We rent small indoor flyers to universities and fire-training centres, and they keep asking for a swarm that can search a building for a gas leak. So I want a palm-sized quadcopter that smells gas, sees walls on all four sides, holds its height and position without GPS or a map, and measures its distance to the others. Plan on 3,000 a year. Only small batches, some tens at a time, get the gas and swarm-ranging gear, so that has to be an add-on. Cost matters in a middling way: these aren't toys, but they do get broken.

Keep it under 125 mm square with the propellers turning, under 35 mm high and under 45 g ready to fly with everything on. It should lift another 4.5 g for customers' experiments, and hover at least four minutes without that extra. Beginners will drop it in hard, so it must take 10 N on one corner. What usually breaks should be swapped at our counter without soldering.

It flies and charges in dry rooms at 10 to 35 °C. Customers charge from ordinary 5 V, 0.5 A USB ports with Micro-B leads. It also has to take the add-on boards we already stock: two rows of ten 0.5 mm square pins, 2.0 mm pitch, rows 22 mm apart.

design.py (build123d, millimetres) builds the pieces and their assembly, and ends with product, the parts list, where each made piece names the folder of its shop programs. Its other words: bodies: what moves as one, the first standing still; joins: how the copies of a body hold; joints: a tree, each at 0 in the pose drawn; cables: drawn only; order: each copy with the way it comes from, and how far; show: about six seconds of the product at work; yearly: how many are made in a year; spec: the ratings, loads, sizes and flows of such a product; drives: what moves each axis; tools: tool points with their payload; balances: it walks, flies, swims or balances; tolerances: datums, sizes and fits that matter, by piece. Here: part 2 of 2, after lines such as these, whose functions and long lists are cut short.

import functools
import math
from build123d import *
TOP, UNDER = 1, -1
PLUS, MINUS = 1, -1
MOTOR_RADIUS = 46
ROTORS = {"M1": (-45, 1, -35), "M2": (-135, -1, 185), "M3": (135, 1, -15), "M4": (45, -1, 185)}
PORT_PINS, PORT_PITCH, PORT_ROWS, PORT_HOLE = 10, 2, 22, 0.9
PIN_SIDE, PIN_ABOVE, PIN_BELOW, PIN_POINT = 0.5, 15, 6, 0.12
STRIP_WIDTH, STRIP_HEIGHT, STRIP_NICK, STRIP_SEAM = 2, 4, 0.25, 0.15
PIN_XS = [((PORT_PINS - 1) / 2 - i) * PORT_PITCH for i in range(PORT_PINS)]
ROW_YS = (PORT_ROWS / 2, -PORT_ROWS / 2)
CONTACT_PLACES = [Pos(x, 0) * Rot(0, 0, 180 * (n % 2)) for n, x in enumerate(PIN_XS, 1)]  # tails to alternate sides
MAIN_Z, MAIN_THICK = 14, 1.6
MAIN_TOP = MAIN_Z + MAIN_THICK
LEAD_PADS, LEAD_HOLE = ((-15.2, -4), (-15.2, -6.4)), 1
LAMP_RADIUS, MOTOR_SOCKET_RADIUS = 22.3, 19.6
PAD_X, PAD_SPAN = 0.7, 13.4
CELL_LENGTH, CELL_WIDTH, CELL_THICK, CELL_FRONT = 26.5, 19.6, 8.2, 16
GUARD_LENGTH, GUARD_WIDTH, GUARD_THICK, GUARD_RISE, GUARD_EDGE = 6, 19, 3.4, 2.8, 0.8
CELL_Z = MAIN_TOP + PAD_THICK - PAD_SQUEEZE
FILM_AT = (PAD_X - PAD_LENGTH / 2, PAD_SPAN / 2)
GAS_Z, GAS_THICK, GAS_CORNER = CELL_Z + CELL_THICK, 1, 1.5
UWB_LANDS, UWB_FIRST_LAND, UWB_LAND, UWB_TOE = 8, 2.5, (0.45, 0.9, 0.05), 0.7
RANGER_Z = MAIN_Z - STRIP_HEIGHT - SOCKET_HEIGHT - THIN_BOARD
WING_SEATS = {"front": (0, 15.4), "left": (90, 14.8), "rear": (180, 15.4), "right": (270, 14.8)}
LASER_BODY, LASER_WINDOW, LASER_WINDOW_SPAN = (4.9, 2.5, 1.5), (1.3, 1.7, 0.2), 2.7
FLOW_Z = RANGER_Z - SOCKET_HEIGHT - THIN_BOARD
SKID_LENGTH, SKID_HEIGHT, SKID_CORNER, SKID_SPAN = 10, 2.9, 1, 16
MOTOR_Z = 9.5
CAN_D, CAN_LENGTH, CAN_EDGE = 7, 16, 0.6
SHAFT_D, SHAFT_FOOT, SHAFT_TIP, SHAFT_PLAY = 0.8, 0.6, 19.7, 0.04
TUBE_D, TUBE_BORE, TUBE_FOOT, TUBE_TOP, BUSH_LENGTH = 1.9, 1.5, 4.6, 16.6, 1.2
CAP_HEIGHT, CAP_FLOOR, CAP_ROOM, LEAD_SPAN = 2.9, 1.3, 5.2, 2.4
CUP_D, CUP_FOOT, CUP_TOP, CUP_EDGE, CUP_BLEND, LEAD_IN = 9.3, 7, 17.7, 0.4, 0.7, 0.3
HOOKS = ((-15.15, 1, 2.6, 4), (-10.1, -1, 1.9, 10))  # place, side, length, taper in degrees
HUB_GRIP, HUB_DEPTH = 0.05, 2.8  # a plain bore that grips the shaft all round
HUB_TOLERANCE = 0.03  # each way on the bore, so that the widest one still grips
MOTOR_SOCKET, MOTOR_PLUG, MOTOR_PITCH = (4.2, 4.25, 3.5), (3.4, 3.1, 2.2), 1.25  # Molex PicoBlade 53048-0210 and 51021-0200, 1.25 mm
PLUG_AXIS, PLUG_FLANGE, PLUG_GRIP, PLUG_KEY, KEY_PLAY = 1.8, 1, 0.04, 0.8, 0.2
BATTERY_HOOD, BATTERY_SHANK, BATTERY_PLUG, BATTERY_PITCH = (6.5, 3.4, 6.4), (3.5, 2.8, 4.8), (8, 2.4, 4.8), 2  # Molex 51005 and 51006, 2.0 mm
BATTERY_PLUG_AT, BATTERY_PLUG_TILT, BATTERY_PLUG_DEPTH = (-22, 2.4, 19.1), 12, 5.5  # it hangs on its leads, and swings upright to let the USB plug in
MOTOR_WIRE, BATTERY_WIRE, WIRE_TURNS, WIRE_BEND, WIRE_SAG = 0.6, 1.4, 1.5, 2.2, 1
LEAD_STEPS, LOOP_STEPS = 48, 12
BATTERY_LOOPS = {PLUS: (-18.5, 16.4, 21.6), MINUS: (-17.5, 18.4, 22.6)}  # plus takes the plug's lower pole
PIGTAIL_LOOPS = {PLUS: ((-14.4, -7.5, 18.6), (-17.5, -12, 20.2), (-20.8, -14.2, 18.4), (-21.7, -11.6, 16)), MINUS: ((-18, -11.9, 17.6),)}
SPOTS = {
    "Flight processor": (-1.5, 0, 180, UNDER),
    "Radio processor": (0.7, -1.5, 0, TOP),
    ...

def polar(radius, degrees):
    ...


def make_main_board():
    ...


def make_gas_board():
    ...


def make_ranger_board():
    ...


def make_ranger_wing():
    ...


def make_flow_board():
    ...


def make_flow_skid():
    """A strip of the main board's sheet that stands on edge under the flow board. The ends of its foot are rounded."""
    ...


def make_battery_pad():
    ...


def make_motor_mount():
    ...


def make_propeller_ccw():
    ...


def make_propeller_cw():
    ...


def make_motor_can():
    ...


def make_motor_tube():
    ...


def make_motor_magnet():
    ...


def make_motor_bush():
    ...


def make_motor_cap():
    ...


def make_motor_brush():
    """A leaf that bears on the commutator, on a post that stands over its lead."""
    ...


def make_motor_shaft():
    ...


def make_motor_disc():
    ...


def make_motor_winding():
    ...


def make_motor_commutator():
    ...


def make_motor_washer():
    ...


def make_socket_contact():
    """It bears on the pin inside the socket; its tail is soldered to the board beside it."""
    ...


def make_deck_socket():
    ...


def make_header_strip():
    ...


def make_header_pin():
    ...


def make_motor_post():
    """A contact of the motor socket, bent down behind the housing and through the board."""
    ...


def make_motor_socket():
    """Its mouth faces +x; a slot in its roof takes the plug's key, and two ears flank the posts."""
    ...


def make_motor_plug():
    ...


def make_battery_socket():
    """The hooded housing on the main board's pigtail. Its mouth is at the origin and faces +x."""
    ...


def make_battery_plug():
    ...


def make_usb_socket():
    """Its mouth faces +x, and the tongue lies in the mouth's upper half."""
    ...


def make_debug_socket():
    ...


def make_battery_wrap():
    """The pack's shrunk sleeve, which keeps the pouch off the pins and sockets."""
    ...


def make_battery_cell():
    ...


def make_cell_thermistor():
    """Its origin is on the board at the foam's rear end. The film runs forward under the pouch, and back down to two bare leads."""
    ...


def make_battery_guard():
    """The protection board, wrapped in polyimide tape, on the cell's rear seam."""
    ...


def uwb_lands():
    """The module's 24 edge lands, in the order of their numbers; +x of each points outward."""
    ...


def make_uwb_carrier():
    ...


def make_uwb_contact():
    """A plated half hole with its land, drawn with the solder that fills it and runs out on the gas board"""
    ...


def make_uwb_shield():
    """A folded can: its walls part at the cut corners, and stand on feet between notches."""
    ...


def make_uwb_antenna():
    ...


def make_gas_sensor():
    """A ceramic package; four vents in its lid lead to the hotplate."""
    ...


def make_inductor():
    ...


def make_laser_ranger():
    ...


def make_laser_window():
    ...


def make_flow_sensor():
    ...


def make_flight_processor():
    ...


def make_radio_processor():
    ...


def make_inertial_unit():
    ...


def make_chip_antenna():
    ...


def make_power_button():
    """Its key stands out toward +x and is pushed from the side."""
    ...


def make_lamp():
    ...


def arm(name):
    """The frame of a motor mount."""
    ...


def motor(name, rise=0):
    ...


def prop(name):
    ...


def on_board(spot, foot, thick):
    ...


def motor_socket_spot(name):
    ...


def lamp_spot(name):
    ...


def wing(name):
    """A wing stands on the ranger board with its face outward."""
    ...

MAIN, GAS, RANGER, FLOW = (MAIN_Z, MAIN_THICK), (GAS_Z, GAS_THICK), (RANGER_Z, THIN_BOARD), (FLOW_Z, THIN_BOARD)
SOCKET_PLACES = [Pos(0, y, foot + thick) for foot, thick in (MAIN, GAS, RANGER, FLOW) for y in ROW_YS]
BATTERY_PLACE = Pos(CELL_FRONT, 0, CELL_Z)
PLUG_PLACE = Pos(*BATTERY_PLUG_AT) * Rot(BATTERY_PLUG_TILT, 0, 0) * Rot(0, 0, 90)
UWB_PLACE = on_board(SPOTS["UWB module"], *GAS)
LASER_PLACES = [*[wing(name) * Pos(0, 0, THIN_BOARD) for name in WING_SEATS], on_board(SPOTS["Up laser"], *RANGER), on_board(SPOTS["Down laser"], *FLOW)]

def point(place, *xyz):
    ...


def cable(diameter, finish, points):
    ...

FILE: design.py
def motor_lead(name, side):
    """One wire of the twisted pair: out of the end cap, through the cup's notch and the hooks, and with some slack into the plug."""
    low, run = CUP_FOOT + MOTOR_WIRE / 2, MAIN_Z - PLUG_AXIS
    end = MOTOR_SOCKET_RADIUS + MOTOR_SOCKET[0] / 2 + PLUG_FLANGE - MOTOR_RADIUS
    path = FilletPolyline((0, 0, MOTOR_Z + CAP_FLOOR), (0, 0, low), (-CUP_D / 2, 0, low), (-CUP_D / 2 - WIRE_BEND, 0, run), (end, 0, run), radius=WIRE_BEND).wire()
    last_hook, points = HOOKS[0][0] - HOOKS[0][2] / 2, []
    for i in range(LEAD_STEPS + 1):
        u = i / LEAD_STEPS
        turn = 2 * math.pi * WIRE_TURNS * min(max((u - 0.3) / 0.45, 0), 1)
        sag = WIRE_SAG * math.sin(math.pi * max(((path @ u).X - last_hook) / (end - last_hook), 0)) ** 2
        spread = max(MOTOR_WIRE * 0.55, LEAD_SPAN / 2 * min(1, 1.3 - 5 * u), MOTOR_PITCH / 2 * (1 - 5 * (1 - u)))
        across = Vector(0, math.cos(turn), math.sin(turn)) * side * spread
        points.append(point(arm(name), *(path @ u + across - (0, 0, sag))))
    return points


def battery_lead(pole):
    """From the protection board round the left to the plug."""
    start = Vector(CELL_FRONT - CELL_LENGTH - GUARD_LENGTH / 2 - pole * BATTERY_PITCH / 2, GUARD_WIDTH / 2, CELL_Z + GUARD_RISE + GUARD_THICK / 2)
    end = point(PLUG_PLACE, BATTERY_PLUG[0] - BATTERY_PLUG_DEPTH, 0, -pole * BATTERY_PITCH / 2)
    path = Spline(start, BATTERY_LOOPS[pole], end, tangents=[(0, 1, 0), -PLUG_PLACE.x_axis.direction])
    return [path @ (i / LOOP_STEPS) for i in range(LOOP_STEPS + 1)]


def pigtail(pole):
    """From its pad on the main board round the right to the housing."""
    start = Vector(*LEAD_PADS[pole == MINUS], MAIN_TOP)
    end = point(PLUG_PLACE, -BATTERY_HOOD[0] - BATTERY_SHANK[0], 0, -pole * BATTERY_PITCH / 2)
    path = Spline(start, *PIGTAIL_LOOPS[pole], end, tangents=[(0, -1, 1), PLUG_PLACE.x_axis.direction])
    return [path @ (i / LOOP_STEPS) for i in range(LOOP_STEPS + 1)]


if __name__ == "__main__":
    mount, propeller_ccw, propeller_cw, ranger_wing = make_motor_mount(), make_propeller_ccw(), make_propeller_cw(), make_ranger_wing()
    can, tube, magnet, bush, cap, brush = make_motor_can(), make_motor_tube(), make_motor_magnet(), make_motor_bush(), make_motor_cap(), make_motor_brush()
    shaft, disc, winding, commutator, washer = make_motor_shaft(), make_motor_disc(), make_motor_winding(), make_motor_commutator(), make_motor_washer()
    deck_socket, strip, pin, motor_socket, motor_plug = make_deck_socket(), make_header_strip(), make_header_pin(), make_motor_socket(), make_motor_plug()
    contact, laser, window, lamp, post, pad = make_socket_contact(), make_laser_ranger(), make_laser_window(), make_lamp(), make_motor_post(), make_battery_pad()
    uwb_contact, flow_skid = make_uwb_contact(), make_flow_skid()
    assembly = Compound(children=[
        Pos(0, 0, MAIN_Z) * make_main_board(),  # Main board-1
        Pos(0, 0, GAS_Z) * make_gas_board(),  # Gas board-1
        Pos(0, 0, RANGER_Z) * make_ranger_board(),  # Ranger board-1
        Pos(0, 0, FLOW_Z) * make_flow_board(),  # Flow board-1
        *[wing(name) * ranger_wing for name in WING_SEATS],  # Ranger wing
        *[Pos(0, side * SKID_SPAN / 2 + MAIN_THICK / 2, FLOW_Z) * Rot(90, 0, 0) * flow_skid for side in (1, -1)],  # Flow skid
        *[arm(name) * mount for name in ROTORS],  # Motor mount
        *[prop(name) * propeller_ccw for name in ("M1", "M3")],  # Propeller CCW
        *[prop(name) * propeller_cw for name in ("M2", "M4")],  # Propeller CW
        *[Pos(PAD_X, side * PAD_SPAN / 2, MAIN_TOP) * pad for side in (1, -1)],  # Battery pad
        Pos(*FILM_AT, MAIN_TOP) * make_cell_thermistor(),  # Cell thermistor-1
        *[motor(name) * can for name in ROTORS],  # Motor can
        *[motor(name) * tube for name in ROTORS],  # Motor tube
        *[motor(name) * magnet for name in ROTORS],  # Motor magnet
        *[motor(name, rise) * bush for rise in (TUBE_FOOT, TUBE_TOP - BUSH_LENGTH) for name in ROTORS],  # Motor bush
        *[motor(name) * cap for name in ROTORS],  # Motor cap
        *[motor(name) * Rot(0, 0, turn) * brush for turn in (0, 180) for name in ROTORS],  # Motor brush
        *[motor(name) * shaft for name in ROTORS],  # Motor shaft
        *[motor(name) * disc for name in ROTORS],  # Motor disc
        *[motor(name) * winding for name in ROTORS],  # Motor winding
        *[motor(name) * commutator for name in ROTORS],  # Motor commutator
        *[motor(name) * washer for name in ROTORS],  # Motor washer
        *[on_board(motor_socket_spot(name), *MAIN) * motor_socket for name in ROTORS],  # Motor socket
        *[on_board(motor_socket_spot(name), *MAIN) * Pos(0, side * MOTOR_PITCH / 2) * post for side in (1, -1) for name in ROTORS],  # Motor post
        *[on_board(motor_socket_spot(name), *MAIN) * motor_plug for name in ROTORS],  # Motor plug
        *[place * deck_socket for place in SOCKET_PLACES],  # Deck socket
        *[place * seat * contact for place in SOCKET_PLACES for seat in CONTACT_PLACES],  # Socket contact
        *[Pos(0, y, MAIN_Z - STRIP_HEIGHT) * strip for y in ROW_YS],  # Header strip
        *[Pos(x, y, MAIN_Z - STRIP_HEIGHT - PIN_BELOW) * pin for y in ROW_YS for x in PIN_XS],  # Header pin
        BATTERY_PLACE * make_battery_cell(),  # Battery cell-1
        BATTERY_PLACE * make_battery_wrap(),  # Battery wrap-1
        BATTERY_PLACE * make_battery_guard(),  # Battery guard-1
        PLUG_PLACE * make_battery_plug(),  # Battery plug-1
        PLUG_PLACE * make_battery_socket(),  # Battery socket-1
        on_board(SPOTS["Flight processor"], *MAIN) * make_flight_processor(),  # Flight processor-1
        on_board(SPOTS["Radio processor"], *MAIN) * make_radio_processor(),  # Radio processor-1
        on_board(SPOTS["Inertial unit"], *MAIN) * make_inertial_unit(),  # Inertial unit-1
        on_board(SPOTS["Chip antenna"], *MAIN) * make_chip_antenna(),  # Chip antenna-1
        on_board(SPOTS["Power button"], *MAIN) * make_power_button(),  # Power button-1
        on_board(SPOTS["USB socket"], *MAIN) * make_usb_socket(),  # USB socket-1
        on_board(SPOTS["Debug socket"], *MAIN) * make_debug_socket(),  # Debug socket-1
        *[on_board(lamp_spot(name), *MAIN) * lamp for name in ("M1", "M4")],  # Green lamp
        *[on_board(lamp_spot(name), *MAIN) * lamp for name in ("M2", "M3")],  # Blue lamp
        on_board(SPOTS["Gas lamp"], *GAS) * lamp,  # Blue lamp-3
        UWB_PLACE * make_uwb_carrier(),  # UWB carrier-1
        *[UWB_PLACE * land * uwb_contact for land in uwb_lands()],  # UWB contact
        UWB_PLACE * make_uwb_shield(),  # UWB shield-1
        UWB_PLACE * make_uwb_antenna(),  # UWB antenna-1
        on_board(SPOTS["Gas sensor"], *GAS) * make_gas_sensor(),  # Gas sensor-1
        on_board(SPOTS["Inductor"], *GAS) * make_inductor(),  # Inductor-1
        *[place * laser for place in LASER_PLACES],  # Laser ranger
        *[place * Pos(side * LASER_WINDOW_SPAN / 2, 0) * window for side in (1, -1) for place in LASER_PLACES],  # Laser window
        on_board(SPOTS["Flow sensor"], *FLOW) * make_flow_sensor(),  # Flow sensor-1
    ])

UP, DOWN = [0, 0, 1], [0, 0, -1]
MOTOR = "coreless DC motor 7 x 16 mm, 4.2 V 1 A, 14000 rpm/V"
SOCKET = "pass-through socket 1 x 10, 2.0 mm"
PICOBLADE = "Molex 53048-0210 2-pole socket 1.25 mm pitch, side entry, through-hole"
PADS = ["Battery pad-1", "Battery pad-2"]
HEADER = "long pin header 1 x 10, 2.0 mm, 15 + 4 + 6 mm"
BATTERY = "LiPo battery 3.7 V 300 mAh 25C with protection circuit"
UWB = "DWM1000 UWB radio module 3.3 V"
LASER = "VL53L1X laser ranging sensor"
NUMBERED = list(enumerate(ROTORS, 1))
PROPELLERS = {"M1": "Propeller CCW-1", "M2": "Propeller CW-1", "M3": "Propeller CCW-2", "M4": "Propeller CW-2"}
MAIN_PARTS = {
    TOP: ["Deck socket-1", "Deck socket-2", "Radio processor-1", "Inertial unit-1", "Chip antenna-1", "Power button-1", "USB socket-1", "Green lamp-1", "Green lamp-2", "Blue lamp-1", "Blue lamp-2"],
    UNDER: ["Flight processor-1", "Debug socket-1", *[f"Motor socket-{n}" for n, _ in NUMBERED]],
}
POSTS = [f"Motor post-{n + 1}" for n in range(2 * len(ROTORS))]
GAS_PARTS = ["Deck socket-3", "Deck socket-4", "Gas sensor-1", "Inductor-1", "Blue lamp-3"]


def rotor(n):
    return [f"Motor {part}-{n}" for part in ("shaft", "disc", "winding", "commutator", "washer")]


def stator(n):
    return [f"Motor {part}-{n}" for part in ("can", "tube", "magnet", "cap", "bush", "brush")] + [f"Motor {part}-{n + 4}" for part in ("bush", "brush")]


def header(row):
    return [f"Header strip-{row + 1}", *[f"Header pin-{row * PORT_PINS + i + 1}" for i in range(PORT_PINS)]]


def contacts(deck):
    """The contacts of a board's two sockets. Boards count from 0: main, gas, ranger, flow."""
    return [f"Socket contact-{2 * deck * PORT_PINS + i + 1}" for i in range(2 * PORT_PINS)]


def laser_unit(n):
    return [f"Laser ranger-{n}", f"Laser window-{n}", f"Laser window-{n + len(LASER_PLACES)}"]


def outward(angle):
    return [*polar(1, angle), 0]


def bought(name, finish, material, grams):
    return {"bought": name, "finish": finish, "material": material, "grams": grams}


product = {
    "name": "Gas-sensing nano quadcopter",
    "yearly": 3000,  # of the airframe, the two lower decks and the gas board with its two sockets; the rest of the gas deck is fitted in lots of some tens
    "pieces": {
        "Main board": {"folder": "main_board", "material": "FR4", "finish": "black plastic"},
        "Gas board": {"folder": "gas_board", "material": "FR4", "finish": "#45b592 plastic"},
        "Ranger board": {"folder": "ranger_board", "material": "FR4", "finish": "black plastic"},
        "Ranger wing": {"folder": "ranger_wing", "material": "FR4", "finish": "black plastic"},
        "Flow board": {"folder": "flow_board", "material": "FR4", "finish": "black plastic"},
        "Flow skid": {"folder": "flow_skid", "material": "FR4", "finish": "black plastic"},
        "Motor mount": {"folder": "motor_mount", "material": "PP", "finish": "#e4dfe8 plastic"},  # frosted and translucent
        "Propeller CCW": {"folder": "propeller_ccw", "material": "PA6", "finish": "black plastic"},
        "Propeller CW": {"folder": "propeller_cw", "material": "PA6", "finish": "black plastic"},
        "Battery pad": {"folder": "battery_pad", "material": "foam", "finish": "black foam"},
        "Motor can": bought(MOTOR, "nickel", "steel", 0.9),
        "Motor tube": bought(MOTOR, "brass", "brass", 0.1),
        "Motor magnet": bought(MOTOR, "nickel", "neodymium", 1.1),
        "Motor bush": bought(MOTOR, "bronze", "sintered bronze", 0.01),
        "Motor cap": bought(MOTOR, "black plastic", "PA6", 0.06),
        "Motor brush": bought(MOTOR, "gold", "phosphor bronze", 0.005),
        "Motor shaft": bought(MOTOR, "stainless steel", "stainless steel 420", 0.07),
        "Motor disc": bought(MOTOR, "white plastic", "PBT-GF30", 0.03),
        "Motor winding": bought(MOTOR, "copper", "copper", 0.4),
        "Motor commutator": bought(MOTOR, "gold", "copper", 0.01),
        "Motor washer": bought(MOTOR, "white plastic", "PET", 0.001),
        "Motor socket": bought(PICOBLADE, "white plastic", "PA6", 0.04),
        "Motor post": bought(PICOBLADE, "tin", "phosphor bronze", 0.005),
        "Motor plug": bought("2-pole plug 1.25 mm pitch", "white plastic", "PA6", 0.03),
        "Deck socket": bought(SOCKET, "black plastic", "PA6", 0.14),
        "Socket contact": bought(SOCKET, "tin", "phosphor bronze", 0.003),
        "Header strip": bought(HEADER, "black plastic", "PA6", 0.2),
        "Header pin": bought(HEADER, "tin", "brass", 0.05),
        "Battery cell": bought(BATTERY, "aluminium", "aluminium foil pouch", 7.8),
        "Battery wrap": bought(BATTERY, "clear", "PET", 0.2),
        "Battery guard": bought(BATTERY, "#c9a227 plastic", "polyimide", 0.5),
        "Cell thermistor": bought("film thermistor NTC 10k B3380, 18 x 3 x 0.3 mm, self-adhesive", "#c9a227 plastic", "polyimide", 0.02),
        "Battery plug": bought("2-pole plug 2.0 mm pitch", "white plastic", "PA6", 0.12),
        "Battery socket": bought("2-pole wire socket 2.0 mm pitch", "white plastic", "PA6", 0.18),
        "Flight processor": bought("STM32F405RG microcontroller", "black plastic", "epoxy", 0.35),
        "Radio processor": bought("nRF51822 radio microcontroller", "black plastic", "epoxy", 0.1),
        "Inertial unit": bought("BMI088 inertial sensor", "black plastic", "epoxy", 0.03),
        "Chip antenna": bought("2.4 GHz chip antenna", "white plastic", "ceramic", 0.02),
        "Power button": bought("side-push tactile button 12 V 50 mA", "stainless steel", "stainless steel 304", 0.03),
        "USB socket": bought("USB Micro-B socket with four through-hole shell legs", "nickel", "stainless steel 304", 0.2),
        "Debug socket": bought("JST SM06B-SRSS-TB 6-pole socket 1.0 mm pitch, side entry", "white plastic", "PA6", 0.08),
        "Green lamp": bought("green LED 0603 2 V 20 mA", "#9be04a plastic", "epoxy", 0.002),
        "Blue lamp": bought("blue LED 0603 2.8 V 20 mA", "#6f7dff plastic", "epoxy", 0.002),
        "UWB carrier": bought(UWB, "#52b98f plastic", "FR4", 0.75),
        "UWB contact": bought(UWB, "tin", "tin", 0.002),
        "UWB shield": bought(UWB, "nickel", "nickel silver", 0.4),
        "UWB antenna": bought(UWB, "#ece6e8 plastic", "ceramic", 0.2),
        "Gas sensor": bought("TGS8100 metal-oxide gas sensor 1.8 V 15 mW", "#d9d0c4 plastic", "ceramic", 0.02),
        "Inductor": bought("shielded inductor 10 uH 1 A", "dark grey plastic", "ferrite", 0.13),
        "Laser ranger": bought(LASER, "black plastic", "epoxy", 0.03),
        "Laser window": bought(LASER, "#b9ab3c plastic", "glass", 0.001),
        "Flow sensor": bought("PMW3901 optical-flow sensor with lens", "black plastic", "epoxy", 0.15),
    },
    "bodies": {"frame": ["Main board-1"], **{f"rotor {name}": [*rotor(n), PROPELLERS[name]] for n, name in NUMBERED}},
    "joins": [
        # The deck sockets are soldered by their contacts' tails
        *[[part, "Main board-1", "solder"] for part in MAIN_PARTS[TOP] + MAIN_PARTS[UNDER]],
        *[[part, "Gas board-1", "solder"] for part in [*GAS_PARTS, "UWB carrier-1"]],
        *[[part, "Ranger board-1", "solder"] for part in ("Deck socket-5", "Deck socket-6", "Laser ranger-5", *[f"Ranger wing-{n}" for n, _ in NUMBERED])],
        *[[part, "Flow board-1", "solder"] for part in ("Deck socket-7", "Deck socket-8", "Laser ranger-6", "Flow sensor-1")],
        *[[part, "Flow board-1", "glue"] for part in ("Flow skid-1", "Flow skid-2")],
        *[[f"Laser ranger-{n}", f"Ranger wing-{n}", "solder"] for n, _ in NUMBERED],
        *[[f"Motor mount-{n}", "Main board-1", "press"] for n, _ in NUMBERED],
        *[[f"Motor can-{n}", f"Motor mount-{n}", "press"] for n, _ in NUMBERED],
        *[[f"Motor plug-{n}", f"Motor socket-{n}", "press"] for n, _ in NUMBERED],  # held by its contacts and a detent
        *[[PROPELLERS[name], f"Motor shaft-{n}", "press"] for n, name in NUMBERED],
        *[[pin, f"Deck socket-{2 * deck + row + 1}", "press"] for deck in range(4) for row in range(2) for pin in header(row)[1:]],  # held by the sprung contacts
        *[[pad, "Main board-1", "glue"] for pad in PADS],
        ["Cell thermistor-1", "Main board-1", "solder"],
        ["Cell thermistor-1", PADS[0], "glue"],
        *[[part, "Battery cell-1", "glue"] for part in ("Battery guard-1", "Battery wrap-1")],  # sold as one pack, with welded tabs, tape and a shrunk sleeve
        *[["Battery wrap-1", pad, "rests"] for pad in PADS],  # clamped between the foam and the gas board
        ["Battery plug-1", "Battery socket-1", "press"],  # held by its contacts and a detent
    ],
    "joints": [{"name": name, "type": "hinge", "on": "frame", "moves": f"rotor {name}", "at": list(motor(name, CAN_LENGTH).position), "axis": UP} for name in ROTORS],
    # 14000 rpm/V gives 0.68 mN m an ampere; the propellers turn at up to 25000 rpm
    "drives": [{"joint": name, "by": [f"Motor can-{n}", f"Motor shaft-{n}"], "rated": 0.00068, "peak": 0.0009, "speed": 150000, "brake": False} for n, name in NUMBERED],
    "tools": [{"on": "Gas board-1", "at": [0, 0, GAS_Z + GAS_THICK], "payload_kg": 0.0045}],
    "balances": True,
    "tolerances": {name: {"features": [{"at": [0, 0, HUB_DEPTH / 2], "d": SHAFT_D - HUB_GRIP, "size": [-HUB_TOLERANCE, HUB_TOLERANCE]}]} for name in ("Propeller CCW", "Propeller CW")},
    # Rails
    #   VBAT    3.7 V, 3.2 A in hover, 5 A peak: cell (7.5 A), protection board, red and black lead, plug, pigtail, J3 of the main board
    #   VUSB    5 V, 0.5 A: USB socket and resetting fuse F1 (0.75 A). It charges the cell at 0.2 A, or at 0.1 A beside the 0.4 A that the aircraft takes when on;
    #           the film thermistor on the pouch stops the charge at 44 C. The TVS array U10 clamps the socket's two data lines
    #   VSYS    3.7 V, 1 A: VBAT through Q5, or VUSB through D9
    #   VRADIO  3.0 V, 0.2 A peak: regulator U4 on VSYS, always on, for the radio processor and its amplifier
    #   VCOM    3.7 V, 1 A peak: VSYS through the load switch Q6, which the radio processor works; it reaches the decks by pin 9 of the right row
    #   VCC     3.0 V, 0.2 A peak: regulator U5 on VCOM; flight processor, inertial unit, and 0.1 A for the decks by pin 1 of the left row
    #   Decks   gas: 3.3 V, 0.3 A converter for the UWB radio and 3.0 V for the sensor; ranger: 3.0 V from VCOM; flow: 1.8 V from VCC
    # Motors M1 to M4, 1 A and 1.3 A peak: VBAT, socket J6 to J9 (poles exchanged for M2 and M4), twisted pair, brushes,
    #   low-side switch Q1 to Q4 (5.7 A) with flyback diode D1 to D4
    # Sensors: inertial unit and barometer on the main board's own I2C; six lasers on the pin rows' I2C; flow sensor and UWB radio on their SPI;
    #   gas sensor on the analogue pin RX2, its heater switched by IO2; the cell's voltage on the radio processor's ADC, through 1M / 510k held by 100 nF.
    #   No brakes, encoders or fans
    # Stop: the power button or a radio command drops VCOM and VCC: the decks go dark, and the gates' pull-downs cut all four motors; the battery plug isolates
    "cables": [
        *[cable(MOTOR_WIRE, finish, motor_lead(name, side)) for name in ROTORS for side, finish in ((1, "white plastic"), (-1, "black plastic"))],
        *[cable(BATTERY_WIRE, finish, lead(pole)) for lead in (battery_lead, pigtail) for pole, finish in ((PLUS, "#e2432b plastic"), (MINUS, "black plastic"))],
    ],
    "order": [
        {"put": ["Main board-1"]},
        {"put": MAIN_PARTS[TOP] + contacts(0), "from": UP, "travel": 10},
        {"put": MAIN_PARTS[UNDER] + POSTS, "from": DOWN, "travel": 10},
        {"put": ["Battery socket-1"], "from": UP, "travel": 15},  # its pigtail is soldered to the board
        *[step for n, name in NUMBERED for step in (
            {"group": f"drive {name}", "steps": [{"put": [f"Motor mount-{n}"]}, {"put": stator(n) + rotor(n), "from": UP, "travel": 15}]},
            {"put": [f"@drive {name}"], "from": outward(ROTORS[name][0]), "travel": 22},
            {"put": [f"Motor plug-{n}"], "path": [[*polar(3.6, ROTORS[name][0]), 0], [0, 0, -10]]},
        )],
        {"put": PADS, "from": UP, "travel": 10},
        {"put": ["Cell thermistor-1"], "from": UP, "travel": 10},
        *[{"put": header(row), "from": DOWN, "travel": 20} for row in range(2)],
        {"group": "ranger deck", "steps": [
            {"put": ["Ranger board-1"]},
            {"put": ["Deck socket-5", "Deck socket-6", *contacts(2)], "from": UP, "travel": 10},
            {"put": laser_unit(5), "from": UP, "travel": 10},
            *[step for n, name in enumerate(WING_SEATS, 1) for step in (
                {"group": f"{name} wing", "steps": [{"put": [f"Ranger wing-{n}"]}, {"put": laser_unit(n), "from": outward(WING_SEATS[name][0]), "travel": 10}]},
                {"put": [f"@{name} wing"], "from": UP, "travel": 10},
            )],
        ]},
        {"put": ["@ranger deck"], "from": DOWN, "travel": 15},
        {"group": "flow deck", "steps": [
            {"put": ["Flow board-1"]},
            {"put": ["Deck socket-7", "Deck socket-8", *contacts(3)], "from": UP, "travel": 10},
            {"put": ["Flow sensor-1"], "from": DOWN, "travel": 10},
            {"put": laser_unit(6), "from": DOWN, "travel": 10},
            {"put": ["Flow skid-1", "Flow skid-2"], "from": DOWN, "travel": 10},
        ]},
        {"put": ["@flow deck"], "from": DOWN, "travel": 12},
        {"put": ["Battery cell-1", "Battery wrap-1", "Battery guard-1"], "from": UP, "travel": 15},
        {"group": "gas deck", "steps": [
            {"put": ["Gas board-1"]},
            {"put": GAS_PARTS + contacts(1), "from": UP, "travel": 10},
            {"put": ["UWB carrier-1", "UWB shield-1", "UWB antenna-1", *[f"UWB contact-{n + 1}" for n in range(3 * UWB_LANDS)]], "from": UP, "travel": 10},
        ]},
        {"put": ["@gas deck"], "from": UP, "travel": 12},
        {"put": list(PROPELLERS.values()), "from": UP, "travel": 10},
        {"put": ["Battery plug-1"], "from": list(PLUG_PLACE.x_axis.direction), "travel": 7},
    ],
    "show": [
        {"light": True, "seconds": 0.5},
        {"move": {name: sense * 360 for name, (_, sense, _) in ROTORS.items()}, "seconds": 1.5},
        {"move": {name: sense * 3600 for name, (_, sense, _) in ROTORS.items()}, "seconds": 4, "steady": True},
    ],
    "spec": {
        "grams": 39.1, "volts": 3.7, "watts": 10,
        "loads": [{"on": "Motor mount-1", "newtons": 10, "way": UP, "at": list(arm("M1").position)}],  # a hard landing on one corner, 26 times its weight
    },
}
